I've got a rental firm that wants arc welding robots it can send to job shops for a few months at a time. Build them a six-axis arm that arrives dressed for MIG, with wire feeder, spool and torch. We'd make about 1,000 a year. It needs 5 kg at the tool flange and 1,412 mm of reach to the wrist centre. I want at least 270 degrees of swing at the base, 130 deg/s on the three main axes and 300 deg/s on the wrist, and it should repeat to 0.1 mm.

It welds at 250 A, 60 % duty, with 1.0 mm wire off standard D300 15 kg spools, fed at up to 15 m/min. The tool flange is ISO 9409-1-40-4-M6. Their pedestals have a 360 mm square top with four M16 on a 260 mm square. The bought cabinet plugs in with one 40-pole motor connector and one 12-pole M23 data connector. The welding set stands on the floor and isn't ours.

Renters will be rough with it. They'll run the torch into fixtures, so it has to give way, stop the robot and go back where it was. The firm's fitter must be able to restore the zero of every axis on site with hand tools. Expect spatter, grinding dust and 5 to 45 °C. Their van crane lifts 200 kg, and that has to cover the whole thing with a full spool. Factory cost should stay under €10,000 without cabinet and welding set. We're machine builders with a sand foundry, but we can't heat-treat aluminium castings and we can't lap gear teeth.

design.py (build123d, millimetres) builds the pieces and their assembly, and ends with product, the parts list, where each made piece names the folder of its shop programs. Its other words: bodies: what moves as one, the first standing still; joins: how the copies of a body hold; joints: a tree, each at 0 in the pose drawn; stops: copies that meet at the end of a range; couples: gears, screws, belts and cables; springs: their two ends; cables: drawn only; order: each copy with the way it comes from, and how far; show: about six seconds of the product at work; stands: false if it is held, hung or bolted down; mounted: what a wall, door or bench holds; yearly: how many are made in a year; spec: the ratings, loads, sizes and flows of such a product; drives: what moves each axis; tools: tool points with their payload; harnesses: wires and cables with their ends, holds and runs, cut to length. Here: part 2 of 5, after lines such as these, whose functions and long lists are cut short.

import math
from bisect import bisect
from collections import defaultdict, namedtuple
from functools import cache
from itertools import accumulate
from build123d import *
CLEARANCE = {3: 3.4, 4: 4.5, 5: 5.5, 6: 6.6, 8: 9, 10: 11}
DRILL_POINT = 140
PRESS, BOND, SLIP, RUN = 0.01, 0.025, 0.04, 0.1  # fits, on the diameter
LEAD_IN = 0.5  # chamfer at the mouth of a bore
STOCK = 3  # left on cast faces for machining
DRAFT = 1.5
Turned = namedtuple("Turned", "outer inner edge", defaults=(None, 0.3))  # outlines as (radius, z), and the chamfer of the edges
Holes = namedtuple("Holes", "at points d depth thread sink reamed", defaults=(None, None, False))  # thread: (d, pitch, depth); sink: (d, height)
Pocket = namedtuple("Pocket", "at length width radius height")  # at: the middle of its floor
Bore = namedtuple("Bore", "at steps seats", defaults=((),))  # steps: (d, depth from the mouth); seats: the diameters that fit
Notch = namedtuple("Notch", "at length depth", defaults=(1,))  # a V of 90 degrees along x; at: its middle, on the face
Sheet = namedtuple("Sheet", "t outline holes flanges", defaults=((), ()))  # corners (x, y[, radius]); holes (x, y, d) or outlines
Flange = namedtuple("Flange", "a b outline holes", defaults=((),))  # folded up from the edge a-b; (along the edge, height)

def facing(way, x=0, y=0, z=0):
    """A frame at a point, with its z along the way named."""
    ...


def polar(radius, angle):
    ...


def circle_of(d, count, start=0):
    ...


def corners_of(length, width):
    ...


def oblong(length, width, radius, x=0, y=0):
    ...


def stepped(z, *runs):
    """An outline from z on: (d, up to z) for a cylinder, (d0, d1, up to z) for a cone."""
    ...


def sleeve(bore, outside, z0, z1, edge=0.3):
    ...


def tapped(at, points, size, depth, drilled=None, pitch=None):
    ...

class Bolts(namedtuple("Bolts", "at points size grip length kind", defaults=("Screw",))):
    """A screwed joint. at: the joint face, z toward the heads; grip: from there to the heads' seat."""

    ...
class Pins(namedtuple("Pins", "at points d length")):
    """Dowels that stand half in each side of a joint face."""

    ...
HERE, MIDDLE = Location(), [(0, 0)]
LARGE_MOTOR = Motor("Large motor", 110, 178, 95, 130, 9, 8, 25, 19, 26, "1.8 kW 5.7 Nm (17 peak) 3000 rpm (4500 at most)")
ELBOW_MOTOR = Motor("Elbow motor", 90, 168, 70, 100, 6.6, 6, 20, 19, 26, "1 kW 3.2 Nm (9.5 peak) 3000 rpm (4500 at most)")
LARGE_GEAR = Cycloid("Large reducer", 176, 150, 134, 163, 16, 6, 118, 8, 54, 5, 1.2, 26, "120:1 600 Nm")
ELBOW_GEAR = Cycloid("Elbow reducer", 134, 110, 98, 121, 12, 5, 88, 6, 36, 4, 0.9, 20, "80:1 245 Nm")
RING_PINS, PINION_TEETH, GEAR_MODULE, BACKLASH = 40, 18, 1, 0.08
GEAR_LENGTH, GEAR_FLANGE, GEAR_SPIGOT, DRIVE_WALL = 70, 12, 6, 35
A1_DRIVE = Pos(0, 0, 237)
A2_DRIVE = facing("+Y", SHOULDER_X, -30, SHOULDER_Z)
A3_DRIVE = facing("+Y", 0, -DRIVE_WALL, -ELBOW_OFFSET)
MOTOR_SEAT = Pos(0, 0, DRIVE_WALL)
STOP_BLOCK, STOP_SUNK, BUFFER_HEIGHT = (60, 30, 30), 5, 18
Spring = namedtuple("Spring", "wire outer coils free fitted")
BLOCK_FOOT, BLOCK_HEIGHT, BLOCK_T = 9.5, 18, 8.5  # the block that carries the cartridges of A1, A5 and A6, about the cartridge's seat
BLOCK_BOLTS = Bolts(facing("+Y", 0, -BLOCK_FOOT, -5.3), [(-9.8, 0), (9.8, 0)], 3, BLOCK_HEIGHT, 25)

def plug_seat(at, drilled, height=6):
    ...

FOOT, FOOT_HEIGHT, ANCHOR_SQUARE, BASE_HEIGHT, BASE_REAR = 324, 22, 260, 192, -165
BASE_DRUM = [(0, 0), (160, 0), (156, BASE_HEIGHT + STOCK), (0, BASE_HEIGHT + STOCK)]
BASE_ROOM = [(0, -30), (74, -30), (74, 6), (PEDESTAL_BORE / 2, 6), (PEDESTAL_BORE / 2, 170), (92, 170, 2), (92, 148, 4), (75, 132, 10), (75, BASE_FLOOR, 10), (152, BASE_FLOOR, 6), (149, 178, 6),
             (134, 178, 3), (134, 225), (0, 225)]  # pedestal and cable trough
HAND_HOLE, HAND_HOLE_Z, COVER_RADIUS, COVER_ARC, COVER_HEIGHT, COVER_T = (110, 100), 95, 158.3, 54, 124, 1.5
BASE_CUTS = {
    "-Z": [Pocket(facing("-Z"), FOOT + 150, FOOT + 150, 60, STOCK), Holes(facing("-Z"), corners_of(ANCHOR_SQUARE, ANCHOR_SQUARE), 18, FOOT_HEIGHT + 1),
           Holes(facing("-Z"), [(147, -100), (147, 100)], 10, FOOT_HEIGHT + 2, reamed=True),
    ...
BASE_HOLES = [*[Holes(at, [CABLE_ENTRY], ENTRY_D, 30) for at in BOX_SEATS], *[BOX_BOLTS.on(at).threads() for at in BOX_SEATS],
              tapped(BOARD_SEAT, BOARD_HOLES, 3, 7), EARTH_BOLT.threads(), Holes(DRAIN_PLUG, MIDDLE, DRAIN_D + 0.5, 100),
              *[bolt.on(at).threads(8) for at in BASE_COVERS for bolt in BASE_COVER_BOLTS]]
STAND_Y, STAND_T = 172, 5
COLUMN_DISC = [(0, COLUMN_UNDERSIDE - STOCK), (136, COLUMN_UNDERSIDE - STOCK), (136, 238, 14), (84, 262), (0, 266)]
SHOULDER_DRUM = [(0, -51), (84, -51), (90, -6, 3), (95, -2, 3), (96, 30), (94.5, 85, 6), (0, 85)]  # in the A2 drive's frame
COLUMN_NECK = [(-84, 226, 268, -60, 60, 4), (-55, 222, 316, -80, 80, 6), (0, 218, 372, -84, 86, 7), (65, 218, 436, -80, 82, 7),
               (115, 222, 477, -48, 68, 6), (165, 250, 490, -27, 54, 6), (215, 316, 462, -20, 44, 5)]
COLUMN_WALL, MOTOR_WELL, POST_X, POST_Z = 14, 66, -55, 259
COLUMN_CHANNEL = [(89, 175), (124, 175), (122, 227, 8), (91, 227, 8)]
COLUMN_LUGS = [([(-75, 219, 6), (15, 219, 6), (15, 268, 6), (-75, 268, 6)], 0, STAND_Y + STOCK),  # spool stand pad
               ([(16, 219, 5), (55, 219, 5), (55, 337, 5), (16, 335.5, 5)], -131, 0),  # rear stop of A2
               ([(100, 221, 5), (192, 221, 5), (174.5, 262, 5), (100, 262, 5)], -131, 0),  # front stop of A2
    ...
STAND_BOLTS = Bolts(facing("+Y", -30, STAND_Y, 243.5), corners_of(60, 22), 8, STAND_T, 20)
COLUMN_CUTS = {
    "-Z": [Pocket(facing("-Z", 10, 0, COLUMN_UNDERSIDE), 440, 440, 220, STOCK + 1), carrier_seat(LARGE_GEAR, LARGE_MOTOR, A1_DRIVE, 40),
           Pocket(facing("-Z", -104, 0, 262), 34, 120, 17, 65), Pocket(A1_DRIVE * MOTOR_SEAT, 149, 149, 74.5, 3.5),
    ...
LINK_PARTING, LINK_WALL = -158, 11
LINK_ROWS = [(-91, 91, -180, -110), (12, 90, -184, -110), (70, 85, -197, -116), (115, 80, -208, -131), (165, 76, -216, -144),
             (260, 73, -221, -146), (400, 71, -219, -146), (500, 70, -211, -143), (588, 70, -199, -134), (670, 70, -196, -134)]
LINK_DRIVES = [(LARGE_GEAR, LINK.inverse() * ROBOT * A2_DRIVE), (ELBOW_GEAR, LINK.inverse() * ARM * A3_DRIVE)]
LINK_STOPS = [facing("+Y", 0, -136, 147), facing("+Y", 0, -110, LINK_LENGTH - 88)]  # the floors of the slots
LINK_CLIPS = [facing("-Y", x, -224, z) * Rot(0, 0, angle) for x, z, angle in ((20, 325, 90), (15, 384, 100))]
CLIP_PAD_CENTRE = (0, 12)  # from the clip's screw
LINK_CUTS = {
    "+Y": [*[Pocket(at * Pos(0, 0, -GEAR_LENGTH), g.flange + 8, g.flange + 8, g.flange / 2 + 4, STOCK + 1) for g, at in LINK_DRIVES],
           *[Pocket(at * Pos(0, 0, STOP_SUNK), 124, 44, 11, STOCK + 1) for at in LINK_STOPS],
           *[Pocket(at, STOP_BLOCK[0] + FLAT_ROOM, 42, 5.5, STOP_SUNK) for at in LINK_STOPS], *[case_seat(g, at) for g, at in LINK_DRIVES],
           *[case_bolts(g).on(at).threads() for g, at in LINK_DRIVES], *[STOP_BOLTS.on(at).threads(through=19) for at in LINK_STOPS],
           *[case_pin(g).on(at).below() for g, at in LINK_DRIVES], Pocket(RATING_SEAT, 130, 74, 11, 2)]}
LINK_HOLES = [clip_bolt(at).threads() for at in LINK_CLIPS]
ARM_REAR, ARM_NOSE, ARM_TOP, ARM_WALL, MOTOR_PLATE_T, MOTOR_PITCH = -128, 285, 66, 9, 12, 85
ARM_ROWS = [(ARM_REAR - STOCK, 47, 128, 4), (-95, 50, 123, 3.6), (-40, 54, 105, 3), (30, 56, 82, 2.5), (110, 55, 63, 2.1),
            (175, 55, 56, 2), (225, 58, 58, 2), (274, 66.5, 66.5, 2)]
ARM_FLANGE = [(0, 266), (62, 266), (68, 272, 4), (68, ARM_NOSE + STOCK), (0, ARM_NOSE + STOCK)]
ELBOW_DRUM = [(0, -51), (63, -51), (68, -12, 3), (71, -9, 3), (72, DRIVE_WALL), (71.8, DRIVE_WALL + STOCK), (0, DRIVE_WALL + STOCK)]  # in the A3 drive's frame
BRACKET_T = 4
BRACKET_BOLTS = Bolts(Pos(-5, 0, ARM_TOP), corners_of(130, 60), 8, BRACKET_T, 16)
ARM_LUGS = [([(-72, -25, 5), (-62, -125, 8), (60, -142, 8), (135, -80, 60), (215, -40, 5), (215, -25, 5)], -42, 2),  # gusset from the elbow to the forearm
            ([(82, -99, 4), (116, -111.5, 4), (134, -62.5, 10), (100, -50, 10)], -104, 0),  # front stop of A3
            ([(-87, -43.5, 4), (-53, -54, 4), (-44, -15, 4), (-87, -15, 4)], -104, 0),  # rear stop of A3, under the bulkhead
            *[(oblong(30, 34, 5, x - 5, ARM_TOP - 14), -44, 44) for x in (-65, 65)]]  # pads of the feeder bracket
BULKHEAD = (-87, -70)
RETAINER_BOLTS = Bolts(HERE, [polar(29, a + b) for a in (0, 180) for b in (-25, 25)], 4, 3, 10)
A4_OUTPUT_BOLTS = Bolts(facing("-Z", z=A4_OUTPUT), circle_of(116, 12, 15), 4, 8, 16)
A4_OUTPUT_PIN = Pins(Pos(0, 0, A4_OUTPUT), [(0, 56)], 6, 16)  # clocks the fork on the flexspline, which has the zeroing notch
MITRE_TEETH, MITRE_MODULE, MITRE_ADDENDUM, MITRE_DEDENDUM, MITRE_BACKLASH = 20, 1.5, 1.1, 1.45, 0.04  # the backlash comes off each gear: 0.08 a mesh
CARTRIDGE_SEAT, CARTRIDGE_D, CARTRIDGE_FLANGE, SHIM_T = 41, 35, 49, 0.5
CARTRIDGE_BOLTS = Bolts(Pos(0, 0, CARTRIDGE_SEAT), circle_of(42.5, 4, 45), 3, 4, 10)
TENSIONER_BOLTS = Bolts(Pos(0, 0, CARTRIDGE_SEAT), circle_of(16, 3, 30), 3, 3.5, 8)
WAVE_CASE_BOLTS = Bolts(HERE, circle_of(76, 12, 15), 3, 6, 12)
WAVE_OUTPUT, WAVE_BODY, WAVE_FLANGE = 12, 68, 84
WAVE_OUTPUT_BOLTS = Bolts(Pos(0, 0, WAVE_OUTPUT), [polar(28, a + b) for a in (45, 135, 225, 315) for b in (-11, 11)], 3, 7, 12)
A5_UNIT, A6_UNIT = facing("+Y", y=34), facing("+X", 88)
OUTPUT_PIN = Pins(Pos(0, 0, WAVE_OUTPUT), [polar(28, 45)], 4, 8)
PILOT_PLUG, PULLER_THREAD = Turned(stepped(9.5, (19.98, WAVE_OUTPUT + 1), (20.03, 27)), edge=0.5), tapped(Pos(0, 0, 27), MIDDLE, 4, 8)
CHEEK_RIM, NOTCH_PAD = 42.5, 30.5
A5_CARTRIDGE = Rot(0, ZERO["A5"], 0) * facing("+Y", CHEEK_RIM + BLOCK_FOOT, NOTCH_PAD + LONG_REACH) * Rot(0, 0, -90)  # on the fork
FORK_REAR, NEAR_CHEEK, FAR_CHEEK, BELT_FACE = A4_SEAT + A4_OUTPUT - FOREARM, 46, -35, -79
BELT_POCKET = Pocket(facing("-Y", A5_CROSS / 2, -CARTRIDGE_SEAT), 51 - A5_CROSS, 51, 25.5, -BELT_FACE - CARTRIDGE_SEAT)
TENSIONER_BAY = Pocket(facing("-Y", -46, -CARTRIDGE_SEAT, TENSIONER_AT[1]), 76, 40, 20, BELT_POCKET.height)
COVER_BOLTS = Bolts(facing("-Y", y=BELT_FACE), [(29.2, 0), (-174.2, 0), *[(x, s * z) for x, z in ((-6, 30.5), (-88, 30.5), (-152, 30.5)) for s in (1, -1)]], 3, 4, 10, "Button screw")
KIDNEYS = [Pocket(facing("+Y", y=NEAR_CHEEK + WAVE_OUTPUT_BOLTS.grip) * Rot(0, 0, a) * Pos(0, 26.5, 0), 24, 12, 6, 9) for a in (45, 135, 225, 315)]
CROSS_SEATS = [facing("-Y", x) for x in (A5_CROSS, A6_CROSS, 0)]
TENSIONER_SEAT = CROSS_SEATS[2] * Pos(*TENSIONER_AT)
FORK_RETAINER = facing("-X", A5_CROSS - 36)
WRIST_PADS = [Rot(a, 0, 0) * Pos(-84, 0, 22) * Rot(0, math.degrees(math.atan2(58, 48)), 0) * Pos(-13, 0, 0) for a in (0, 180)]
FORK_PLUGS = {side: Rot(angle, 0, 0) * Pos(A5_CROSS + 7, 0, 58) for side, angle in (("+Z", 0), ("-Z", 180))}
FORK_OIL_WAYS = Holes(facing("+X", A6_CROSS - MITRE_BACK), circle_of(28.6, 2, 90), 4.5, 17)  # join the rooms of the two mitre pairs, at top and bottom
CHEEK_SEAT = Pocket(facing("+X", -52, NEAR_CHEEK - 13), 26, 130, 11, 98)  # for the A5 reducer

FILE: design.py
FORK_CUTS = {
    "-X": [Pocket(facing("-X", FORK_REAR), 280, 280, 140, STOCK + 1), Bore(facing("-X", FORK_REAR), [(96, 4), (78, 12), (37 - PRESS, 26), (35, 30), (34, 65.5), (19, 72)], [96, 37 - PRESS, 35]),
           A4_OUTPUT_BOLTS._replace(at=facing("-X", FORK_REAR)).threads(), A4_OUTPUT_PIN._replace(at=facing("+X", FORK_REAR)).above(), RETAINER_BOLTS.on(FORK_RETAINER).threads()],
    "-Y": [Pocket(facing("-Y", -73, BELT_FACE), 360, 220, 40, STOCK), BELT_POCKET, TENSIONER_BAY,
           *[Bore(at * Pos(0, 0, CARTRIDGE_SEAT), [(CARTRIDGE_D, depth)], [CARTRIDGE_D]) for at, depth in zip(CROSS_SEATS, (33, 33, 8))],
           *[CARTRIDGE_BOLTS.on(at).threads() for at in CROSS_SEATS], TENSIONER_BOLTS.on(TENSIONER_SEAT).threads(CARTRIDGE_SEAT + FAR_CHEEK), COVER_BOLTS.threads()],
    "+X": [CHEEK_SEAT, Bore(facing("+X", -69), [(35, 42), (21 - PRESS, 53)], [35, 21 - PRESS])],
    "+Y": [*KIDNEYS, WAVE_OUTPUT_BOLTS.on(A5_UNIT).clear(), OUTPUT_PIN.on(A5_UNIT).through(WAVE_OUTPUT_BOLTS.grip), Bore(A5_UNIT * PULLER_THREAD.at * Pos(0, 0, 1), [(22, 1.6), (20, 19)], [20]),
           Pocket(A5_CARTRIDGE * Pos(0, 7 - BLOCK_FOOT, -12), 44, 14, 6, 19)],
    **{side: [Pocket(at * Pos(-6, 0, 0), 46, 17, 8.5, 8), tapped(at, MIDDLE, 10, 9, 44, pitch=1)] for side, at in FORK_PLUGS.items()}}
FORK_HOLES = [FORK_OIL_WAYS, BLOCK_BOLTS.on(A5_CARTRIDGE).threads(), *[tapped(at, MIDDLE, 4, 8) for at in WRIST_PADS]]

SWING_BARREL = [(0, -37), (30, -37), (33, 2, 8), (42, 13, 4), (42, 37), (0, 37)]
SWING_NOSE = [(0, 0), (29, 0), (32, 62, 5), (42, 72, 3), (42, 91), (0, 91)]  # its shoulder clears the fork over the stroke of the A5 buffers
A5_NOTCH = Notch(facing("+Y", CHEEK_RIM + BLOCK_FOOT, NOTCH_PAD), 6)
SWING_PLUG = facing("-Z", 0, -8, -30.5)
SWING_WINDOW = Pocket(A5_UNIT * Pos(24, 0, -19), 18, 16, 2.5, 2)  # leaves blunt edges where the cartridge's bore breaks into the reducer's
SWING_CUTS = {
    "+X": [Pocket(A6_UNIT, 230, 230, 115, STOCK + 1), Bore(A6_UNIT, [(WAVE_BODY, 17), (50, 47), (CARTRIDGE_D, 80)], [WAVE_BODY, CARTRIDGE_D]),
           WAVE_CASE_BOLTS.on(A6_UNIT).threads(), CARTRIDGE_BOLTS.on(facing("+X")).threads()],
    "+Y": [Pocket(A5_UNIT, 86, 86, 43, STOCK), Bore(A5_UNIT, [(WAVE_BODY, 17), (40, 62)], [WAVE_BODY]), SWING_WINDOW,
           WAVE_CASE_BOLTS.on(A5_UNIT).threads(), Pocket(A5_NOTCH.at, 12, 40, 5, 3), A5_NOTCH],
    "-Y": [Pocket(facing("-Y", y=-34), 70, 70, 35, STOCK), Bore(facing("-Y", y=-34), [(47 - PRESS, 7), (42, 11)], [47 - PRESS, 42])],
    "-Z": plug_seat(SWING_PLUG, 14)}

# ISO 9409-1-40-4-M6: register 50 h8, bore 25 H7, four M6 and a pin hole 6 H7 on a circle of 40
FLANGE_T = 15
TOOL_FLANGE = Turned(stepped(-2, (20 - SLIP, 0), (64, WAVE_OUTPUT_BOLTS.grip), (49.98, FLANGE_T)), stepped(-2, (0, 8), (25, FLANGE_T)), 0.5)
TOOL_BOLTS = Bolts(HERE, circle_of(40, 4, 45), 6, 56, 70)
TOOL_PIN = Pins(HERE, [(0, 20)], 6, 16)
FLANGE_CUTS = {"+Z": [WAVE_OUTPUT_BOLTS._replace(at=HERE).clear(), OUTPUT_PIN._replace(at=HERE).through(WAVE_OUTPUT_BOLTS.grip),
                      TOOL_BOLTS.on(Pos(0, 0, FLANGE_T)).threads(FLANGE_T), TOOL_PIN.on(Pos(0, 0, FLANGE_T)).below()],
               "-X": [Notch(facing("-X", -32, 0, 3.5) * Rot(0, 0, 90), 10)]}

# ---------------------------------------------------------------- torch (z along A6, from the flange face)

TORCH_OFFSET, DISC_T, HOLDER_X, HOLDER_FLAT, BRACKET_TOP = 127, 22, 95, 26, 50
# The screws through the disc and the insulator sit in insulating bushes, and each side of the disc has a dowel of its own
SCREW_BUSH, BUSHED_HOLE, BUSHED_SINK, BUSH_HEAD, WASHER_M6_T = Turned(stepped(-6, (9.08, 0), (14, 2)), stepped(-6, (6.1, 2)), 0.2), 9, 15, 2, 1.6
INSULATING_DISC, BRACKET_PIN = Turned(stepped(-5, (25 - SLIP, 0), (63, DISC_T)), edge=0.8), Pins(Pos(0, 0, DISC_T), [(0, -19)], 6, 16)
DISC_CUTS = {"+Z": [TOOL_BOLTS._replace(grip=DISC_T).clear(), BRACKET_PIN.below()], "-Z": [TOOL_PIN.above()]}
TORCH_BRACKET = [(DISC_T, -26, 2), (56, -26, 3), (56, -5, 5.5), (77, 6, 8), (81, 40, 5.5), (120, 40, 2), (120, BRACKET_TOP, 2), (61, BRACKET_TOP, 6.5), (61, 68, 4), (38, 68, 6), (DISC_T, 36, 6)]
TORCH_BRACKET_WIDTH = 46
HOLDER_SCREWS, INSULATOR_LENGTH = 110, TORCH_OFFSET - HOLDER_FLAT - BRACKET_TOP
HOLDER_BOLTS = Bolts(facing("-Z", HOLDER_SCREWS, 0, TORCH_OFFSET - HOLDER_FLAT), [(0, -8.5), (0, 8.5)], 6, INSULATOR_LENGTH + 6.5, 70)


def bushed(bolts, depth, sink):
    return bolts.clear()._replace(d=BUSHED_HOLE, depth=depth, sink=(BUSHED_SINK, sink))


TORCH_BRACKET_CUTS = {"+X": [bushed(TOOL_BOLTS.on(facing("+X")), 35, 23)], "-X": [BRACKET_PIN.on(facing("+X")).above()], "-Z": [bushed(HOLDER_BOLTS, 7, 3.5)]}
TORCH_INSULATOR = Turned(stepped(0, (50, INSULATOR_LENGTH)), edge=1.5)
INSULATOR_HOLES = Holes(Pos(HOLDER_SCREWS - HOLDER_X, 0, INSULATOR_LENGTH), HOLDER_BOLTS.points, CLEARANCE[6], INSULATOR_LENGTH + 1)

# The holder gives way in a collision. A spring presses the barrel's flange onto its seat, through a greased piston, and three balls clock it there.
# 13 Nm tilt it (40 N at the nozzle) and 215 N push it back. Either way the piston goes back. Seated, the rim of its skirt holds the switch closed;
# after 2 mm a groove faces the switch, and the loop opens, as it does if the switch comes loose or its lead breaks
HOLDER_REAR, HOLDER_BORE, HOLDER_SEAT, PISTON_FACE, RELEASE_TRAVEL = 64, 47, 102, 94, 4
TORCH_HOLDER = Turned(stepped(HOLDER_REAR, (58, 121), (55, 123), (58, 128), (48.4, 133)), stepped(HOLDER_REAR, (HOLDER_BORE, HOLDER_SEAT), (31, 133)), 0.5)
HOLDER_CAP = Turned(stepped(58, (52, 58, 61), (58, HOLDER_REAR), (HOLDER_BORE - SLIP, HOLDER_REAR + 1)), stepped(58, (34, HOLDER_REAR + 1)))
CAP_BOLTS = Bolts(facing("-Z", z=HOLDER_REAR), circle_of(52.5, 4, 45), 3, 3, 10)
RELEASE_SPRING, SKIRT_END = Spring(3.5, 40, 3, 47.5, 27), HOLDER_REAR + 1 + RELEASE_TRAVEL
PISTON_D, PISTON_GROOVE = HOLDER_BORE - RUN, (42.6, 75, 84)  # d, from, to
RELEASE_PISTON = Turned(stepped(SKIRT_END, (PISTON_D, PISTON_GROOVE[1]), PISTON_GROOVE[::2], (PISTON_D, PISTON_FACE)), stepped(SKIRT_END, (40.8, PISTON_FACE - 2), (31, PISTON_FACE)), 0.2)
BALLS, BALL_D, BALL_SUNK = [polar(19.5, angle) for angle in (90, 215, 325)], 5, 1
SWITCH_FLAT, SWITCH_GAP, SWITCH_THREAD = 28.4, 0.4, (5, 0.5)  # the gap is set by the thread, and locked by a nut
SWITCH_SEAT, SWITCH_FACE = facing("+Y", 0, SWITCH_FLAT, PISTON_GROOVE[1] - 2), PISTON_D / 2 + SWITCH_GAP - SWITCH_FLAT
SWITCH_END, HOLDER_SIDE = SWITCH_FACE + 15, 26.5
HOLDER_CUTS = {"-Z": [CAP_BOLTS.threads(), Pins(Pos(0, 0, HOLDER_SEAT), BALLS, BALL_D, BALL_D).above()],
               "-Y": [Pocket(facing("-Y", 0, -HOLDER_FLAT, 96), 44, 90, 11, 3.5), tapped(facing("-Y", 0, -HOLDER_FLAT, HOLDER_SCREWS), [p[::-1] for p in HOLDER_BOLTS.points], 6, 17)],
               "+Y": [tapped(SWITCH_SEAT, MIDDLE, SWITCH_THREAD[0], 7, 9, SWITCH_THREAD[1]), Pocket(SWITCH_SEAT, 14, 14, 7, 1)],
               **{way: [Pocket(facing(way, side * HOLDER_SIDE, 0, 92.5), 50, 51, 11, 3)] for way, side in (("+X", 1), ("-X", -1))}}

# The current runs in a core: hose plug, body, neck plug, neck, diffuser, tip. Barrel, nuts, jacket and nozzle are insulated from it
BARREL_BORE, CONTACT_D, NECK_UNION, HOSE_UNION = 19 + SLIP, 12, Pos(0, 0, 162), facing("-Z", z=52)
TORCH_BARREL = Turned(stepped(36, (24, 50), (21.5, 53), (25, PISTON_FACE), (45, 46.8, HOLDER_SEAT - 1), (46.8, HOLDER_SEAT), (25, 161), (21.5, 164), (24, 178)), stepped(36, (BARREL_BORE, 178)), 0.4)
KEY_D, KEY_Z = 3, 13.5  # a pin through the neck's collar and jacket enters a slot of the barrel
BARREL_CUTS = {"+Z": [Holes(Pos(0, 0, HOLDER_SEAT), BALLS, 4.6, 2.5)], "+Y": [Pocket(NECK_UNION * facing("+Y", 0, 9, KEY_Z + 2), KEY_D + PRESS, 9, 1.4, 3)]}
BODY_SLEEVE = sleeve(16, 19, 48.5, 165.5, 0)
TORCH_BODY = Turned(stepped(51, (16 - SLIP, 163)), stepped(51, (CONTACT_D, 72), (8, 142), (CONTACT_D, 163)), 0.6)
UNION_NUT = Turned(stepped(0, (32, 11), (30, 14), (32, 24), (32, 27, 30)), stepped(0, (22.5, 22), (16.1, 30)), 0.5)
UNION_THREAD, UNION_FLATS, UNION_COLLAR = (24, 1.5, 19), (30, 16, 30), sleeve(16.05, 22.2, 16, 22)  # the nut turns freely, and draws the collar home
BARREL_THREADS = [(*UNION_THREAD[:2], *span) for span in ((36, 50), (164, 178))]
NECK_COLLAR = Turned(stepped(4, (BARREL_BORE - SLIP, 16), (22.2, 22)), stepped(4, (14.1, 8), (16.05, 22)))
KEY_HOLE = Holes(facing("+Y", 0, 9.5, KEY_Z), MIDDLE, KEY_D, 4, reamed=True)
HOSE_COLLAR = Turned(stepped(4, (BARREL_BORE - SLIP, 16), (22.2, 22), (16, 31)), stepped(4, (CONTACT_D, 31)))
PLUG_NOSE, PLUG_SEAL, PLUG_BAND = -18, 4, (8, 16)  # the nose in its union's frame; O-ring and contact band from the nose


def sealed_nose(z):
    return (11, CONTACT_D - SLIP, z + 1), (CONTACT_D - SLIP, z + PLUG_SEAL - 1), (9.6, z + PLUG_SEAL + 1)


def contact_plug(z):
    return *sealed_nose(z), (CONTACT_D - SLIP, z + PLUG_BAND[0]), (11, z + PLUG_BAND[1])


NECK_PLUG = Turned(stepped(PLUG_NOSE, *contact_plug(PLUG_NOSE), (CONTACT_D - SLIP, 2), (9 - RUN, 14)), stepped(PLUG_NOSE, (6.5, 14)), 0.15)
HOSE_CUFF = Turned(stepped(PLUG_NOSE, *contact_plug(PLUG_NOSE), (CONTACT_D - SLIP, 31), (34, 47)), stepped(PLUG_NOSE, (6.5, 47)), 0.15)
TORCH_BOOT = Turned(stepped(128, (54, 53, 137), (53, 45, 141), (45, 44, 148), (44, 37, 152), (37, 36, 157)),  # its lip wipes the barrel
                    stepped(128, (48, 47, 135), (47, 39, 139), (39, 38, 146), (38, 31, 150), (31, 30, 154), (24.6, 157)), 0)
NECK_SLEEVE = Turned(stepped(193, (27, 214), (31, 221)), stepped(193, (18.5, 202), (16.2, 212), (18.5, 221)), 0.4)  # its bore is relieved to pass the bend
# Copper tube, sleeving and jacket are slid together straight. Then they are bent as one over a former, in a jig that takes the key pin
NECK_BEND, NECK_RADIUS, NECK_ANGLE, NECK_END = 253, 110, 41, 38
NECK_HEAD_LENGTH = 20  # a threaded head is brazed into the copper tube, and takes the diffuser
Layer = namedtuple("Layer", "d wall start end")  # z of its start, and its straight after the bend
NECK_JACKET, NECK_INSULATION, NECK_TUBE = Layer(16, 1, 170, NECK_END - 3), Layer(14, 1, 164, NECK_END), Layer(12, 1.5, 164, NECK_END - NECK_HEAD_LENGTH)
JACKET_KEY_HOLE = KEY_HOLE._replace(at=NECK_UNION * KEY_HOLE.at, d=KEY_D + 0.2, reamed=False)
NECK_HEAD = Turned(stepped(-30, (9 - RUN, -NECK_HEAD_LENGTH), (NECK_TUBE.d, 0)), stepped(-30, (6.5, -16.5), (9, 0)), 0.15)
NECK_THREAD, TIP_START, TIP_SHOULDER, TIP_END = (10, 1, 14), 34, 42, 62
DIFFUSER = Turned(stepped(-12, (10, -2), (8.4, 0), (13.8, 4), (10.4, 6), (12, 16), (10.5, TIP_SHOULDER)), stepped(-12, (5, TIP_SHOULDER)), 0.3)
DIFFUSER_THREAD, TIP_THREAD, TIP_SEAT = (*NECK_THREAD[:2], -12, -2), (6, 1, TIP_START, 40), tapped(Pos(0, 0, TIP_SHOULDER), MIDDLE, 6, 10)
DIFFUSER_FLATS, TIP_FLATS = (9, 35, TIP_SHOULDER), (7, 50, TIP_END)
GAS_HOLES = [Holes(facing(way, x, 0, 24), MIDDLE, 2.5, 5) for way, x in (("+X", 6), ("-X", -6))]
CONTACT_TIP = Turned(stepped(TIP_START, (6, 40), (4.6, TIP_SHOULDER), (8, 56), (8, 5, TIP_END)), stepped(TIP_START, (2.5, 52), (1.2, TIP_END)), 0.2)  # M6 x 28
# The nozzle is crimped onto a mica bush and a brass seat, which screws home on the diffuser's shoulder
NOZZLE_SEAT, SEAT_THREAD = sleeve(11, 14.5, 4, 17, 0.2), (12, 1, 6, 16)
NOZZLE_BUSH = Turned(stepped(-2.5, (20, 4), (17.5, 19)), stepped(-2.5, (14.5, 19)))
NOZZLE = Turned(stepped(4, (20, 32), (20, 15, 64)), stepped(4, (17.5, 19), (16, 32), (16, 13, 64)))

# ---------------------------------------------------------------- wire feeder (origin: under the middle of its floor)

FEEDER_AT = Pos(3, 20, 110)
FEEDER_LENGTH, FEEDER_WIDTH, FEEDER_HEIGHT, HOOD_T, TRAY_T = 346, 216, 161, 1.5, 3
WIRE_Y, WIRE_Z, WIRE_D, LINER_D = 38, 50, 1, 4
KNOBS, KNOB_Z = (117, -100), 32
PILLARS, PILLAR_HEIGHT = [(x - 45, y) for x, y in corners_of(140, 120)], 40
FEED_X, FEED_Y, FEED_PLATE_T = 62, 21.5, 10
FEED_BOLTS = Bolts(facing("-Z", FEED_X, FEED_Y - FEED_PLATE_T / 2, TRAY_T), [(-40, 0), (40, 0)], 5, TRAY_T, 16)
VALVE_AT, CONTROL_AT, CURRENT_AT, AIR_IN_AT, SENSOR_AT, AIR_OUT_AT = (-60, 40), (-55, 88), (-8, 88), (80, 88), (-84, 78), (-52, 78)  # y, z on the end walls
TRAY_END = FEEDER_LENGTH / 2 - HOOD_T - 0.5
TRAY_X, TRAY_Y = TRAY_END - 2 * TRAY_T, FEEDER_WIDTH / 2 - HOOD_T - 2 * TRAY_T
HOOD_X, HOOD_Y = FEEDER_LENGTH / 2 - 2 * HOOD_T, FEEDER_WIDTH / 2 - 2 * HOOD_T


def wall(a, b, t, height, holes=(), ears=0):
    """A plain flange over the whole edge. Its ears reach past the bend's ends, and close the corners."""
    end = math.dist(a, b) + ears
    return Flange(a, b, [(-ears, 2 * t), (-ears, height, 2), (end, height, 2), (end, 2 * t)], holes)


def keyed_hole(along, height):
    """For a socket's bush, with its two flats."""
    return oblong(BUSH_FLATS[0] + 0.3, 30.3, 7, along, height)


BUSH_FLATS, SOCKET_FLATS = (27, -5, 0), 21
CORNER_SEAM = 0.3
PANEL_BOLTS = Bolts(facing("+X", TRAY_END), [(30, 105), (72, 105)], 4, 0, 10, "Button screw")  # shut the fixing holes for a flanged torch socket
TRAY_CORNERS, HOOD_CORNERS = corners_of(2 * TRAY_X, 2 * TRAY_Y), corners_of(2 * HOOD_X, 2 * HOOD_Y)
FEEDER_TRAY = Sheet(TRAY_T, TRAY_CORNERS, [*[(x, y, 6.6) for x, y in PILLARS], *[(FEED_X + x, FEED_BOLTS.at.position.Y, d) for x, _, d in FEED_BOLTS.cut()]], [
    wall(*TRAY_CORNERS[0:2], TRAY_T, 45, [(TRAY_X + x, KNOB_Z, 5.4) for x in KNOBS]),
    wall(*TRAY_CORNERS[2:4], TRAY_T, 45, [(TRAY_X - x, KNOB_Z, 5.4) for x in KNOBS]),
    wall(*TRAY_CORNERS[1:3], TRAY_T, 135, [keyed_hole(TRAY_Y + WIRE_Y, WIRE_Z), *[(TRAY_Y + y, z, 12.3) for y, z in (SENSOR_AT, AIR_OUT_AT)],
                                           *[(TRAY_Y + y, z, 5.4) for y, z in PANEL_BOLTS.points]], 2 * (TRAY_T - CORNER_SEAM)),
    wall(TRAY_CORNERS[3], TRAY_CORNERS[0], TRAY_T, 135,
         [keyed_hole(TRAY_Y - CURRENT_AT[0], CURRENT_AT[1]), *[(TRAY_Y - y, z, 12.3) for y, z in ((WIRE_Y, WIRE_Z), VALVE_AT, CONTROL_AT, AIR_IN_AT)]], 2 * (TRAY_T - CORNER_SEAM))])
FEEDER_HOOD = Sheet(HOOD_T, HOOD_CORNERS, [], [
    wall(*HOOD_CORNERS[1:3], HOOD_T, 42, ears=2 * HOOD_T), wall(HOOD_CORNERS[3], HOOD_CORNERS[0], HOOD_T, 42, ears=2 * HOOD_T),
    wall(*HOOD_CORNERS[0:2], HOOD_T, FEEDER_HEIGHT - 2, [(HOOD_X + x, FEEDER_HEIGHT - KNOB_Z, 5) for x in KNOBS], HOOD_T - CORNER_SEAM),
    wall(*HOOD_CORNERS[2:4], HOOD_T, FEEDER_HEIGHT - 2, [(HOOD_X - x, FEEDER_HEIGHT - KNOB_Z, 5) for x in KNOBS], HOOD_T - CORNER_SEAM)])

# Both welding sockets are insulated from the tray; a copper bar of 50 mm2 joins them, round the feed drive
# Flats keep each from turning. One nut holds it in the wall; a second nut and a disc spring press the bar onto the first, metal on metal
PANEL_NUT_T, DISC_SPRING_T, SOCKET_SHANK = 8, 2, 31
BUSH_FLANGE, BAR_GAP, BAR_T, BAR_WIDTH, BAR_EYE, BAR_Y, BAR_Z = 2, 3, 2, 25, 18, 70, 126
SOCKET_BUSH = Turned(stepped(-5, (30, 0), (44, BUSH_FLANGE)), stepped(-5, (20, BUSH_FLANGE)))
BUSH_SOCKET = Pocket(facing("-Z", z=BUSH_FLANGE + 0.2), SOCKET_FLATS + 0.2, 24.2, 6.5, 7.2)
SOCKET_WASHER = sleeve(30.2, 44, -TRAY_T - BAR_GAP, -TRAY_T)
PLUG_CAM = (13, 2, -4, 10)
CURRENT_PLUG = Turned(stepped(-5, (13, 22), (28, 50), (28, 18, 80)), edge=1)
BAR_X, BAR_FRAME = TRAY_END - TRAY_T - BAR_GAP - PANEL_NUT_T - 2 * BAR_T, facing("-Z", z=BAR_Z) * Rot(0, 0, 180)
CURRENT_BAR = Sheet(BAR_T, [(-BAR_X, WIRE_Y - BAR_EYE), (BAR_WIDTH - BAR_X, WIRE_Y - BAR_EYE, 8), (BAR_WIDTH - BAR_X, BAR_Y, 8), (BAR_X - BAR_WIDTH, BAR_Y, 8),
                            (BAR_X - BAR_WIDTH, CURRENT_AT[0] - BAR_EYE, 8), (BAR_X, CURRENT_AT[0] - BAR_EYE), (BAR_X, BAR_Y + BAR_WIDTH, 20), (-BAR_X, BAR_Y + BAR_WIDTH, 20)], [],
                    [wall((side * BAR_X, y - side * BAR_EYE), (side * BAR_X, y + side * BAR_EYE), BAR_T, BAR_Z - z + BAR_EYE, [(BAR_EYE, BAR_Z - z, 25)])
                     for side, (y, z) in ((1, CURRENT_AT), (-1, (WIRE_Y, WIRE_Z)))])

BRACKET_REAR, BRACKET_FRONT, BRACKET_RIGHT, BRACKET_LEFT = -410, 115, -62, 108
BRACKET_CORNERS = [(BRACKET_REAR, BRACKET_RIGHT), (BRACKET_FRONT, BRACKET_RIGHT), (BRACKET_FRONT, BRACKET_LEFT), (BRACKET_REAR, BRACKET_LEFT)]
BRACKET_LENGTH, SUPPORT_HEIGHT, LINE_AT = BRACKET_FRONT - BRACKET_REAR, 112, (60, 78)
ELBOW_POST = facing("-Y", -388, BRACKET_RIGHT - 2 * BRACKET_T, ARM_TOP + 82)  # clears the link arm over the stroke of the A3 buffer
BRACKET_CLIP = facing("-X", BRACKET_REAR - 2 * BRACKET_T, -25, ARM_TOP + 62) * Rot(0, 0, 20)
TIE_HOLE = (38, 44, 10)  # y, height and d, in the rear wall
BRACKET_SIDE = [(0, 2 * BRACKET_T), (0, SUPPORT_HEIGHT, 3), (20, SUPPORT_HEIGHT, 8), (75, 36, 20), (BRACKET_LENGTH, 36, 8), (BRACKET_LENGTH, 2 * BRACKET_T)]
FEEDER_BRACKET = Sheet(BRACKET_T, BRACKET_CORNERS, [
    *[(x - 5, y, d) for x, y, d in BRACKET_BOLTS.cut()], *[(x + FEEDER_AT.position.X, y + FEEDER_AT.position.Y, 6.6) for x, y in PILLARS],
    oblong(150, 100, 20, -265, 23)], [
    Flange(*BRACKET_CORNERS[0:2], BRACKET_SIDE, [(ELBOW_POST.position.X - BRACKET_REAR, ELBOW_POST.position.Z - ARM_TOP, 8.5)]),
    Flange(*BRACKET_CORNERS[2:4], [(BRACKET_LENGTH - along, *corner) for along, *corner in BRACKET_SIDE[::-1]]),
    wall(BRACKET_CORNERS[3], BRACKET_CORNERS[0], BRACKET_T, SUPPORT_HEIGHT,
         [(BRACKET_LEFT - LINE_AT[0], LINE_AT[1], 40.4), (BRACKET_LEFT - BRACKET_CLIP.position.Y, BRACKET_CLIP.position.Z - ARM_TOP, 6.6),
          (BRACKET_LEFT - TIE_HOLE[0], *TIE_HOLE[1:])])])

# The drive stands on an insulating plate; in its frame x runs against the wire, y up from the wire, z out of the plate.
FEED_FRAME = facing("+Y", FEED_X, FEED_Y, WIRE_Z) * Rot(0, 0, 180)
FEED_PLATE = [(-55, TRAY_T - WIRE_Z, 2), (55, TRAY_T - WIRE_Z, 2), (55, 32, 8), (-55, 32, 8)]
ROLL_D, ROLL_BORE, ROLL_Z = 40, 10 + SLIP, WIRE_Y - FEED_Y
ROLL_AT, PRESSER_AT, PIVOT_AT, TENSION_X, TENSION_Z = (0, -19.8), (0, 15.2), (38, 19), -42, 6
FEED_MOTOR_BOLTS = Bolts(Pos(*ROLL_AT, -FEED_PLATE_T), circle_of(38, 4, 45), 4, 5, 12)
TENSION_Y, GUIDE_PLACES = -7, [HERE, Pos(78, 0)]  # a guide block on each side of the rolls
GUIDE_BOLTS = Bolts(Pos(TENSION_X, TENSION_Y, 0), [(0, 0), (13, 0)], 4, 25, 35)
PIVOT_SPIGOT, PIVOT_WASHER_T = 8, 1  # the pivot bush goes through the plate, and its bolt clamps only steel
PIVOT_BOLT = Bolts(Pos(*PIVOT_AT, -FEED_PLATE_T - PIVOT_WASHER_T), MIDDLE, 5, 24.7, 35)
FEED_PLATE_CUTS = {"+Z": [Bore(Pos(*ROLL_AT), [(22, 11)], [22]), FEED_MOTOR_BOLTS.clear(5), *[GUIDE_BOLTS.on(at).threads(FEED_PLATE_T) for at in GUIDE_PLACES],
                          Holes(Pos(*PIVOT_AT), MIDDLE, PIVOT_SPIGOT, FEED_PLATE_T + 1, reamed=True)],
                   "-Y": [FEED_BOLTS.on(FEED_FRAME.inverse()).threads()]}
# The spring's 130 N press the wire with 275 N into a V of 40 degrees, which pushes it with about 120 N
VEE_MOUTH, VEE_FLOOR, VEE_ROOT = 1.2, 0.4, 37.8
FEED_ROLL = Turned(stepped(1, (22, ROLL_Z - 5), (ROLL_D, ROLL_Z - VEE_MOUTH / 2), (ROLL_D, VEE_ROOT, ROLL_Z - VEE_FLOOR / 2), (VEE_ROOT, ROLL_Z + VEE_FLOOR / 2),
                           (VEE_ROOT, ROLL_D, ROLL_Z + VEE_MOUTH / 2), (ROLL_D, ROLL_Z + 5)), stepped(1, (ROLL_BORE, ROLL_Z + 5)))
ROLL_SCREW = (6, 11)
# A set screw in each block holds a liner, which ends just short of the rolls. The tension bolt swings on one of the outlet block's screws,
# out of a slot in the lever, which then opens without losing its setting
GUIDE_BLOCK, LINER_SCREW = oblong(32, 22, 1, -39, -5), Pos(-35.5, 0, GUIDE_BOLTS.grip)
GUIDE_CUTS = {"+Z": [GUIDE_BOLTS.clear(), tapped(LINER_SCREW, MIDDLE, 4, 8.5)], "+Y": [Pocket(facing("+Y", TENSION_X - 2, -13, TENSION_Z), 17, 5.4, 2.5, 19)],
              "+X": [Holes(facing("+X", -23, 0, ROLL_Z), MIDDLE, LINER_D + RUN, 33)]}
LEVER, LEVER_Z = [(-49, 11, 2), (-14, 11, 7), (-8, 8, 7), (51, 8, 6), (51, 27, 6), (-20, 27, 10), (-30, 21, 7), (-49, 21, 6)], (0.5, 11.5)
TENSION_SEAT, LEVER_OPENS, BOLT_SWINGS = facing("+Y", TENSION_X, 21, TENSION_Z), 19, 32
PRESSER_BOLT = Bolts(Pos(*PRESSER_AT, LEVER_Z[1]), MIDDLE, 5, 10.5, 20)
LEVER_CUTS = {"+Z": [Holes(Pos(*PIVOT_AT, LEVER_Z[1]), MIDDLE, 10.1, 12.5, reamed=True), PRESSER_BOLT.threads(11)],
              "+Y": [Pocket(TENSION_SEAT * Pos(-5, 0, -11), 14, 4.4, 2, 11)]}

PIVOT_BUSH = Turned(stepped(-FEED_PLATE_T, (PIVOT_SPIGOT - SLIP, 0), (10, 11.7), (14, 13.7)), stepped(-FEED_PLATE_T, (5.2, 13.7)))
PRESSER_BUSH = Turned(stepped(0, (14, 0.5), (10 + PRESS, 10.5)), stepped(0, (5.2, 10.5)))
TENSION_NUT = Turned(stepped(0, (8, 5.2), (16, 9.2)), stepped(0, (4, 9.2)))
TENSION_SPRING, BRAKE_SPRING = Spring(1.6, 9, 7, 24, 19), Spring(2, 20, 4, 30, 20)
# A nut squeezes an O-ring round the liner at the socket's narrow end, so that the gas can only go on toward the torch
TORCH_SOCKET = Turned(stepped(-50, (8.6, -48), (10, -43.5), (8.4, -42), (22, -SOCKET_SHANK), (24, -8), (21.5, -5), (24, 0), (40, 8), (21.5, 11), (24, 25)),
                      stepped(-50, (6.4, -48.7), (LINER_D + RUN, -41), (7, 14), (CONTACT_D, 25)))
SOCKET_THREADS = [(10, 1, -48, -43.5), *[(*UNION_THREAD[:2], *span) for span in ((-SOCKET_SHANK, -8), (11, 25))]]
LINER_NUT, LINER_NUT_THREAD = Turned(stepped(-53, (15, -44.2)), stepped(-53, (4.5, -50), (9, -44.2))), (10, 1, -48.5, -44.2)
GAS_PORT = tapped(facing("+X", SOCKET_FLATS / 2, 0, -36.5), MIDDLE, 5, 6.5, 8.5)
HOSE_STEM = Turned(stepped(15, *sealed_nose(15), (CONTACT_D - SLIP, 26), (16, 42), (26, 150)), stepped(15, (7, 130), (15, 150)), 0.3)
STEM_THREAD = (16, 1, 134, 150)
HOSE_BOOT = Turned(stepped(0, (96, 92, 14), (92, 40, 128), (40, 37, 147)), stepped(0, (88, 84, 14), (84, 32, 126), (32, 24.6, 130), (24.6, 147)), 0)

# ---------------------------------------------------------------- spool stand (x to the rear, y up, z out from the column)

STAND_FRAME = facing("+Y", y=STAND_Y) * Rot(0, 0, 180)
STAND_TOP, SHELF, SPOOL_AT = 710, 155, (99, 424)
LIP_DEPTH, LIP_LENGTH, LIP_TOP = 20, 140, 1 - STAND_T  # a lip, folded from the upright, closes the shelf's front edge
STAND_LIP = [(LIP_TOP, 2 * STAND_T), (LIP_TOP, LIP_LENGTH, 2), (5, LIP_LENGTH, 3), (LIP_DEPTH, 30, 20), (LIP_DEPTH, 2 * STAND_T)]
WIRE_GUIDES = [(-15, 85, 12.2), (138, 45, 40.4)]  # x, z and hole on the shelf: a spare guide, and the gland of the supply hose
CONDUIT_D, GLAND_CONDUIT, GLAND_BUNDLE = 9, (0, -11.5), (0, 5.5)  # wire conduit and supply lines in a gland
STAND_CLIPS, SHELF_SLOTS = [(118, 490), (118, 300)], [oblong(44, 9, 4, along, 24) for along in (100, 172)]
SPOOL_STAND = Sheet(STAND_T, [(-45, 185, 10), (125, 185, 20), (150, 420, 100), (140, 600, 100), (170, 680, 30), (170, STAND_TOP), (-45, STAND_TOP)],
                    [*[(x + 30, y + 243.5, d) for x, y, d in STAND_BOLTS.cut()], (*SPOOL_AT, 11), *[(*at, CLEARANCE[6]) for at in STAND_CLIPS]],
                    [Flange((170, STAND_TOP), (-45, STAND_TOP), [(0, 2 * STAND_T), (10, 130, 10), (70, SHELF, 20), (225, SHELF, 10), (225, 2 * STAND_T)],
                            [*[(170 - x, z, d) for x, z, d in WIRE_GUIDES], *SHELF_SLOTS]),
                     Flange((-45, STAND_TOP), (-45, STAND_TOP - LIP_DEPTH), STAND_LIP)])
SPOOL_D, SPOOL_WIDTH, SPOOL_BORE, SPOOL_PIN = 300, 100, 52, [(44.5, 0)]  # D300 spool, EN ISO 544
SPOOL_Z, HUB_D = 10, 50  # the standard allows bores from 50.5
SPINDLE = Turned(stepped(0, (45, 4), (20 - RUN, 69), (13, 92)), edge=0.6)
SPRING_CUP = Turned(stepped(72.5, (15.8, 92), (24, 94)), stepped(72.5, (13.1, 92), (8.4, 94)))
SPINDLE_BOLT, BRAKE_BOLT = Bolts(facing("-Z"), MIDDLE, 10, STAND_T, 20), Bolts(Pos(0, 0, 92), MIDDLE, 8, 2, 16)
SPOOL_HUB = Turned(stepped(4, (104, SPOOL_Z), (HUB_D, 109), (33, 112), (36, 124)), stepped(4, (20.1, 70), (26, 124)), 0.8)
HUB_PIN_HOLE = Holes(facing("-Z", z=4), SPOOL_PIN, 7.9, 8, reamed=True)
SPOOL_NUT = Turned(stepped(110, (72, 116), (56, 52, 126)), stepped(110, (34, 126)), 0.8)
SPOOL_THREAD = (36, 2)
HUB_THREAD, GUIDE_THREAD = (*SPOOL_THREAD, 112, 124), (12, 1.5, -14, -3)
WIRE_GUIDE = Turned(stepped(-14, (12, -3), (9.5, 0), (40, 8), (34, 36)), stepped(-14, (5, 36)), 0.8)


# ---------------------------------------------------------------- sketches and features

def rounded_path(corners):
    """A closed outline as segments: (start, end) for a line, (start, middle, end, centre) for a corner's arc."""
    turns = []
    for before, here, after in zip([corners[-1], *corners], corners, [*corners[1:], corners[0]]):
        p = Vector(*here[:2])
        if len(here) == 2:
            turns.append((p, p, p, None))
            continue
        u, v = (Vector(*before[:2]) - p).normalized(), (Vector(*after[:2]) - p).normalized()
        half, inward = math.acos(u.dot(v)) / 2, (u + v).normalized()
        centre = p + inward * (here[2] / math.sin(half))
        turns.append((p + u * (here[2] / math.tan(half)), centre - inward * here[2], p + v * (here[2] / math.tan(half)), centre))
    path = []
    for turn, following in zip(turns, [*turns[1:], turns[0]]):
        if turn[3] is not None:
            path.append(turn)
        if (following[0] - turn[2]).length > 1e-6:
            path.append((turn[2], following[0]))
    return path


def outline(shape, at=HERE):
    """A sketch of a circle (x, y, d), or of corners (x, y[, radius])."""
    if isinstance(shape, tuple):
        face = Face(Wire.make_circle(shape[2] / 2, Plane(shape[:2], x_dir=(1, 0, 0))))
    else:
        face = Face(Wire([Edge.make_line(*s) if len(s) == 2 else Edge.make_three_point_arc(*s[:3]) for s in rounded_path(shape)]))
    return (face if face.normal_at().Z > 0 else -face).moved(at)


def pad(shape, z0, z1, at=HERE, mode=Mode.ADD, taper=0):
    """Extrudes an outline from z0 to z1."""
    extrude(outline(shape, at * Pos(0, 0, z0)), z1 - z0, taper=taper, mode=mode)


def half_section(piece):
    """The closed half section of a turned piece, with its square outside edges broken."""
    inner = piece.inner or [(0, piece.outer[0][1]), (0, piece.outer[-1][1])]
    ring, points = [Vector(*p) for p in (*piece.outer, *inner[::-1])], []
    for before, p, after in zip([ring[-1], *ring], ring, [*ring[1:], ring[0]]):
        u, v = p - before, after - p
        square = u.normalized().cross(v.normalized()).Z > 0.999
        if piece.edge and p.X > 0 and square and min(u.length, v.length) > 2.2 * piece.edge:
            points += [p - u.normalized() * piece.edge, p + v.normalized() * piece.edge]
        else:
            points.append(p)
    return [(round(p.X, 4), round(p.Y, 4)) for p in points]


def turn(profile, at=HERE, mode=Mode.ADD):
    """Revolves a turned piece's section, or corners (radius, z[, fillet]), about z."""
    corners = half_section(profile) if isinstance(profile, Turned) else profile
    revolve(outline(corners, at * facing("-Y")), Axis(at), mode=mode)


def lug(corners, y0, y1):
    """A cast lug: an outline in x and z, drawn with draft from the parting at y = 0."""
    if y0:
        pad(corners, 0, -y0, facing("-Y"), taper=DRAFT)
    if y1:
        pad([(x, -z, *r) for x, z, *r in corners], 0, y1, facing("+Y"), taper=DRAFT)


def point_length(d):
    return d / 2 / math.tan(math.radians(DRILL_POINT / 2))


def cutters(cut):
    """What a notch, a pocket, a stepped bore with its lead-ins, or a pattern of holes takes away."""
    if isinstance(cut, dict):
        return [solid for side in cut.values() for feature in side for solid in cutters(feature)]
    if isinstance(cut, Notch):
        rims = [outline(oblong(cut.length + 2 * r, 2 * r + PRESS, r), cut.at * Pos(0, 0, r - cut.depth)).outer_wire() for r in (SLIP, cut.depth + 1)]
        return [Solid.make_loft(rims, ruled=True)]
    if isinstance(cut, Pocket):
        is_round = cut.length == cut.width == 2 * cut.radius
        floor = outline((0, 0, cut.length) if is_round else oblong(cut.length, cut.width, cut.radius))
        return [Solid.extrude(floor, (0, 0, cut.height + 0.5)).moved(cut.at)]
    if isinstance(cut, Bore):
        corners, top, points = [(0, 0)], 0, MIDDLE
        for d, depth in cut.steps:
            corners += [(d / 2 + LEAD_IN, -top), (d / 2, -top - LEAD_IN)] if d in cut.seats else [(d / 2, -top)]
            corners, top = corners + [(d / 2, -depth)], depth
        corners.append((0, -top))
    else:
        runs = [(cut.sink[0], 0)] if cut.sink else []
        runs += [(cut.thread[0], -cut.thread[2])] if cut.thread else []
        top, points = cut.sink[1] + 0.5 if cut.sink else 0, cut.points
        corners = [(0, top), *stepped(top, *runs, (cut.d, -cut.depth)), (0, -cut.depth - point_length(cut.d))]
    tool = Solid.revolve(outline(corners, facing("-Y")), 360, Axis.Z)
    return [tool.moved(cut.at * Pos(x, y)) for x, y in points]


def machine(*cuts):
    if cuts:
        add([solid for cut in cuts for solid in cutters(cut)], mode=Mode.SUBTRACT)


def flats(across, z0, z1):
    """Two flats on a shaft, facing +x and -x."""
    with Locations(*[(side * (across / 2 + 5), 0, (z0 + z1) / 2) for side in (1, -1)]):
        Box(10, 40, z1 - z0, mode=Mode.SUBTRACT)


def socket(d, across, z0, z1):
    """A hole with two flats, which takes such a shaft."""
    with BuildSketch(Plane.XY.offset(z0), mode=Mode.PRIVATE) as hole:
        Circle(d / 2)
        Rectangle(across, d, mode=Mode.INTERSECT)
    extrude(hole.sketch, z1 - z0, mode=Mode.SUBTRACT)


def hexagon(across, z0, z1, mode=Mode.ADD):
    pad(circle_of(across / math.cos(math.pi / 6), 6), z0, z1, mode=mode)


def set_screw_hole(z, radius):
    return tapped(facing("+X", radius, 0, z), MIDDLE, 4, radius - 2, radius - 0.5)


def end_thread(z, size, depth, way="+Z"):
    return tapped(facing(way, z=z), MIDDLE, size, depth)


def flange_frame(flange, t):
    """x along the folded edge, y up, z outward from the flange's inner face."""
    along = (Vector(*flange.b) - Vector(*flange.a)).normalized()
    out = along.cross(Vector(0, 0, 1))
    return Location(Plane(Vector(*flange.a) + out * t, x_dir=along, z_dir=out))


def fold(sheet):
    """A sheet with its holes, and flanges folded up over a radius of one thickness."""
    t = sheet.t
    for face, at in [(sheet, HERE), *[(f, flange_frame(f, t)) for f in sheet.flanges]]:
        if face is not sheet:
            length = math.dist(face.a, face.b)
            root = outline([(0, 0), (length, 0), (length, t), (0, t)], at * Pos(0, 0, -t))
            revolve(root, Axis(at * facing("-X", 0, 2 * t, -t)), 90)
        pad(face.outline, 0, t, at)
        for hole in face.holes:
            pad(hole, 0, t, at, Mode.SUBTRACT)


def tooth_angle(radius, teeth, module, backlash):
    """Half the angle that an involute tooth of 20 degrees spans at a radius, in degrees."""
    pitch_radius, pressure = teeth * module / 2, math.radians(20)
    roll = math.acos(min(pitch_radius * math.cos(pressure) / radius, 1))
    return math.degrees((math.pi * module / 2 - backlash) / (2 * pitch_radius) + math.tan(pressure) - pressure - math.tan(roll) + roll)


def spur_gear(teeth, start=0):
    """A gear's outline, with a tooth at the angle start."""
    pitch_radius = teeth * GEAR_MODULE / 2
    root, tip = pitch_radius - 1.25 * GEAR_MODULE, pitch_radius + GEAR_MODULE
    foot = max(pitch_radius * math.cos(math.radians(20)), root + 0.2)

    def flank(k, side, r):
        return polar(r, start + 360 * k / teeth + side * tooth_angle(r, teeth, GEAR_MODULE, BACKLASH))

    edges = []
    for k in range(teeth):
        edges += [Edge.make_line(flank(k, -1, root), flank(k, -1, foot)), Edge.make_three_point_arc(*[flank(k, -1, r) for r in (foot, (foot + tip) / 2, tip)]),
                  Edge.make_line(flank(k, -1, tip), flank(k, 1, tip)), Edge.make_three_point_arc(*[flank(k, 1, r) for r in (tip, (foot + tip) / 2, foot)]),
                  Edge.make_line(flank(k, 1, foot), flank(k, 1, root)), Edge.make_line(flank(k, 1, root), flank(k + 1, -1, root))]
    return Face(Wire(edges))


def mitre_flank():
    """Points up one flank of the tooth gap that lies on +x, on the back cone of a mitre gear with its apex at the origin."""
    cone = MITRE_TEETH * MITRE_MODULE / math.sqrt(2)
    teeth, points = MITRE_TEETH * math.sqrt(2), []
    for rise in (-MITRE_DEDENDUM, 0, MITRE_ADDENDUM + 0.4):
        along, across = polar(cone + rise, 180 / teeth - tooth_angle(cone + rise, teeth, MITRE_MODULE, MITRE_BACKLASH))
        points.append(Vector(along / math.sqrt(2), across, (2 * cone - along) / math.sqrt(2)))
    return points


def mitre_gap():
    def section_at(scale):
        left = [p * scale for p in mitre_flank()]
        right = [Vector(p.X, -p.Y, p.Z) for p in left[::-1]]
        return Wire([Edge.make_three_point_arc(*left), Edge.make_line(left[2], right[0]), Edge.make_three_point_arc(*right), Edge.make_line(right[2], left[0])])
    return Solid.make_loft([section_at(0.7), section_at(1.1)], ruled=True)


# ---------------------------------------------------------------- lofted bodies of the castings

def section(x, y0, y1, z0, z1, n, mid, slope):
    """The outline across X at x: y0 to y1 wide at height mid, z0 to z1 high, n (above, below) how full. Both halves lean in by slope, the draft."""
    y, half, edges = (y0 + y1) / 2, (y1 - y0) / 2, []
    for high, power in zip((z1 - mid, z0 - mid), n):
        lean = min(slope * abs(high), 0.6 * half)
        turns = [k * math.pi / 400 for k in range(401)]
        rise = [abs(math.sin(t)) ** (2 / power) if 0 < k < 400 else 0 for k, t in enumerate(turns)]
        fine = [(x, y + (half - lean * r) * math.copysign(abs(math.cos(t)) ** (2 / power), math.cos(t)), mid + high * r) for t, r in zip(turns, rise)]
        run = [0, *accumulate(map(math.dist, fine, fine[1:]))]
        spots = [(bisect(run, s := run[-1] * k / 12) - 1, s) for k in range(1, 12)]
        points = [fine[0], *(Vector(fine[i]) + (Vector(fine[i + 1]) - fine[i]) * ((s - run[i]) / (run[i + 1] - run[i])) for i, s in spots), fine[-1]]
        ways = [Vector(0, -lean, way * high).normalized() * (run[-1] / 12) for way in (1, -1)]
        edges.append(Edge.make_spline(points, ways, parameters=list(range(13)), scale=False))
    return Wire(edges)


def barrel(row, depth):
    """Rows that close an end as a barrel about z."""
    x, y0, y1, z0, z1, n, mid = row
    rows = []
    for f in (0.12, 0.2, 0.3, 0.4, 0.5, 0.6, 0.7, 0.8, 0.87, 0.93, 0.97, 0.99, 1):
        fz = 1 - (1 - f) ** 4 * 1.3
        rows.append((x + depth * (1 - math.sqrt(1 - f * f)), y0 * f, y1 * f, mid + (z0 - mid) * fz, mid + (z1 - mid) * fz, n, mid))
    return rows


def even(rows):
    """Rows at even steps, on curves that pass through the given ones and never overshoot them."""
    flat = [(*r[:5], *(r[5] if isinstance(r[5], tuple) else (r[5], r[5])), r[6]) for r in rows]
    steps = [math.hypot(b[0] - a[0], max(abs(v - u) for u, v in zip(a[1:5], b[1:5]))) for a, b in zip(flat, flat[1:])]
    rates = [[(v - u) / h for u, v in zip(a, b)] for a, b, h in zip(flat, flat[1:], steps)]
    slopes = [rates[0], *([2 * p * q / (p + q) if p * q > 0 else 0 for p, q in zip(a, b)] for a, b in zip(rates, rates[1:])), rates[-1]]
    out, count = [], min(max(round(sum(steps) / 15), 20), 40)
    for i in range(count):
        s, k = i * sum(steps) / (count - 1), 0
        while k < len(steps) - 1 and s > steps[k]:
            s, k = s - steps[k], k + 1
        t, h = s / steps[k], steps[k]
        r = [(1 + 2 * t) * (1 - t) ** 2 * a + t * (1 - t) ** 2 * h * p + t * t * (3 - 2 * t) * b + t * t * (t - 1) * h * q
             for a, b, p, q in zip(flat[k], flat[k + 1], slopes[k], slopes[k + 1])]
        out.append((*r[:5], (r[5], r[6]), r[7]))
    return out


def lofted(rows, at=Plane(facing("+Y")), start=0, end=0):
    """A smooth solid along X through rows (x, y0, y1, z0, z1, n, mid); start and end close it as barrels of that radius."""
    rows = even((barrel(rows[0], start) if start else rows[:1]) + rows[1:-1] + (barrel(rows[-1], -end)[::-1] if end else rows[-1:]))
    near = [(rows[max(k - 1, 0)], rows[min(k + 1, len(rows) - 1)]) for k in range(len(rows))]
    steep = [min(math.hypot(1, max(abs(b[1] - a[1]), abs(b[2] - a[2])) / (b[0] - a[0])), 4) for a, b in near]
    return Solid.make_loft([at * section(*r, math.tan(math.radians(DRAFT)) * s) for r, s in zip(rows, steep)])


# ---------------------------------------------------------------- castings: outer body, cored room, machining

@cache
def base_body():
    with BuildPart() as body:
        pad(oblong(FOOT, FOOT, 32), -STOCK, FOOT_HEIGHT, taper=DRAFT)
        turn(BASE_DRUM)
        pad(oblong(70, 190, 6, BASE_REAR - 5 + 35), -STOCK, 153, taper=1.1)  # pad of the two boxes
        pad(oblong(40, 64, 6, BASE_REAR - 1.5 + 20), 150, BASE_HEIGHT + STOCK, taper=1.1)  # boss of the stop
    return body.part


@cache
def base_room():
    with BuildPart() as room:
        turn(BASE_ROOM)
        pad(oblong(30, 36, 10, -154), 158, 180, mode=Mode.SUBTRACT)  # round the stop's screw
        for side in ("+Y", "-Y"):
            pad(oblong(*HAND_HOLE, 25), 130, 170, facing(side, z=HAND_HOLE_Z))
    return room.part


def make_base():
    with BuildPart() as base:
        add(base_body())
        add(base_room(), mode=Mode.SUBTRACT)
        machine(BASE_CUTS, *BASE_HOLES)
    return base.part


@cache
def column_body():
    with BuildPart() as body:
        turn(COLUMN_DISC)
        add(lofted([(x, -z1, -z0, y0, y1, n, 0) for x, z0, z1, y0, y1, n in COLUMN_NECK]))
        turn(SHOULDER_DRUM, A2_DRIVE)
        for corners, y0, y1 in COLUMN_LUGS:
            lug(corners, y0, y1)
    return body.part


def drive_room(g, m, collar, recess, reach):
    """The cored way through a drive's wall, with stock on all its faces."""
    return Turned(stepped(-collar - 25, (g.body - STOCK, -10 - STOCK), (g.carrier - 2 * STOCK, -STOCK), (m.spigot - 2 * STOCK, DRIVE_WALL + STOCK), (recess, reach)), edge=0)


@cache
def column_room():
    seat = (A1_DRIVE * MOTOR_SEAT).position.Z + STOCK
    with BuildPart() as room:
        add(lofted([(x, COLUMN_WALL - z1, -COLUMN_WALL - z0, y0 + COLUMN_WALL, y1 - COLUMN_WALL - 4, n, 0) for x, z0, z1, y0, y1, n in COLUMN_NECK[2:6]]))
        pad([(50, seat + 4), (150, seat + 4, 5), (150, 304, 5), (104, 332, 40), (78, 385, 10), (50, 385)], -60, 60, facing("-Y"), Mode.INTERSECT)
        pad(oblong(2 * MOTOR_WELL + 80, 2 * MOTOR_WELL, 24, -40), seat, 520)  # well of the A1 motor
        pad(oblong(32, 64, 14, 106, 8), 240, 290)
        revolve(outline(COLUMN_CHANNEL, Rot(0, 0, -127) * facing("-Y")), Axis.Z, 254)
        turn(drive_room(LARGE_GEAR, LARGE_MOTOR, 40, 100, 50), A1_DRIVE)
        turn(drive_room(LARGE_GEAR, LARGE_MOTOR, 48, 164, 135), A2_DRIVE)
    return room.part


def make_column():
    with BuildPart() as column:
        add(column_body())
        add(column_room(), mode=Mode.SUBTRACT)
        machine(COLUMN_CUTS)
    return column.part


def link_loft(wall=0):
    ends = {0: wall, len(LINK_ROWS) - 1: -wall}
    rows = [(s + ends.get(k, 0), wall - half, half - wall, y0 + wall, y1 - wall, (6, 3), LINK_PARTING - wall / 2) for k, (s, half, y0, y1) in enumerate(LINK_ROWS)]
    return lofted(rows, Plane((0, 0, 0), x_dir=(0, 0, 1), z_dir=(0, 1, 0)), LINK_ROWS[0][1] - wall, LINK_ROWS[-1][1] - wall)


@cache
def link_body():
    with BuildPart() as body:
        add(link_loft())
        for g, at in LINK_DRIVES:  # hubs
            turn(Turned(stepped(-GEAR_LENGTH - 50, (g.flange + 1, g.flange - 1, STOCK - GEAR_LENGTH)), edge=0), at)
        pad(oblong(92, 36, 6), -16, STOP_SUNK + STOCK, LINK_STOPS[0], taper=4)
        pad(oblong(88, 54, 6, 0, -11), -41, STOP_SUNK + STOCK, LINK_STOPS[1], taper=2)
        for at in LINK_CLIPS:
            pad(oblong(30, 58, 10, *CLIP_PAD_CENTRE), -15, 0, at, taper=6)
    return body.part


@cache
def link_room():
    with BuildPart() as room:
        add(link_loft(LINK_WALL))
        for g, at in LINK_DRIVES:
            pad((0, 0, g.body - 26), -GEAR_LENGTH - 60, 25 - GEAR_LENGTH, at)
    return room.part


def make_link_arm():
    with BuildPart() as link:
        add(link_body())
        add(link_room(), mode=Mode.SUBTRACT)
        machine(LINK_CUTS, *LINK_HOLES)
    return link.part


@cache
def arm_body():
    with BuildPart() as body:
        add(lofted([(x, -h, h, -w, w, n, 0) for x, h, w, n in ARM_ROWS]))
        turn(ARM_FLANGE, facing("+X"))
        turn(ELBOW_DRUM, A3_DRIVE)
        for corners, y0, y1 in ARM_LUGS:
            lug(corners, y0, y1)
    return body.part


@cache
def arm_room():
    inside = [(BULKHEAD[1], 42, 103, 3.3), *[(x, h - ARM_WALL, w - ARM_WALL - 1, n) for x, h, w, n in ARM_ROWS[2:5]], (175, 41, 41, 2), (ARM_NOSE + 30, 39, 39, 2)]
    with BuildPart() as room:
        add(lofted([(x, -h, h, -w, w, n, 0) for x, h, w, n in inside]))
        pad((0, 0, 27), BULKHEAD[0] - 10, BULKHEAD[1] + 10, facing("+X"))
        pad(oblong(222, 56, 26), ARM_REAR - 30, BULKHEAD[0] - STOCK, facing("+X"))  # belt chamber
        turn(drive_room(ELBOW_GEAR, ELBOW_MOTOR, 48, 66, 60), A3_DRIVE)
    return room.part
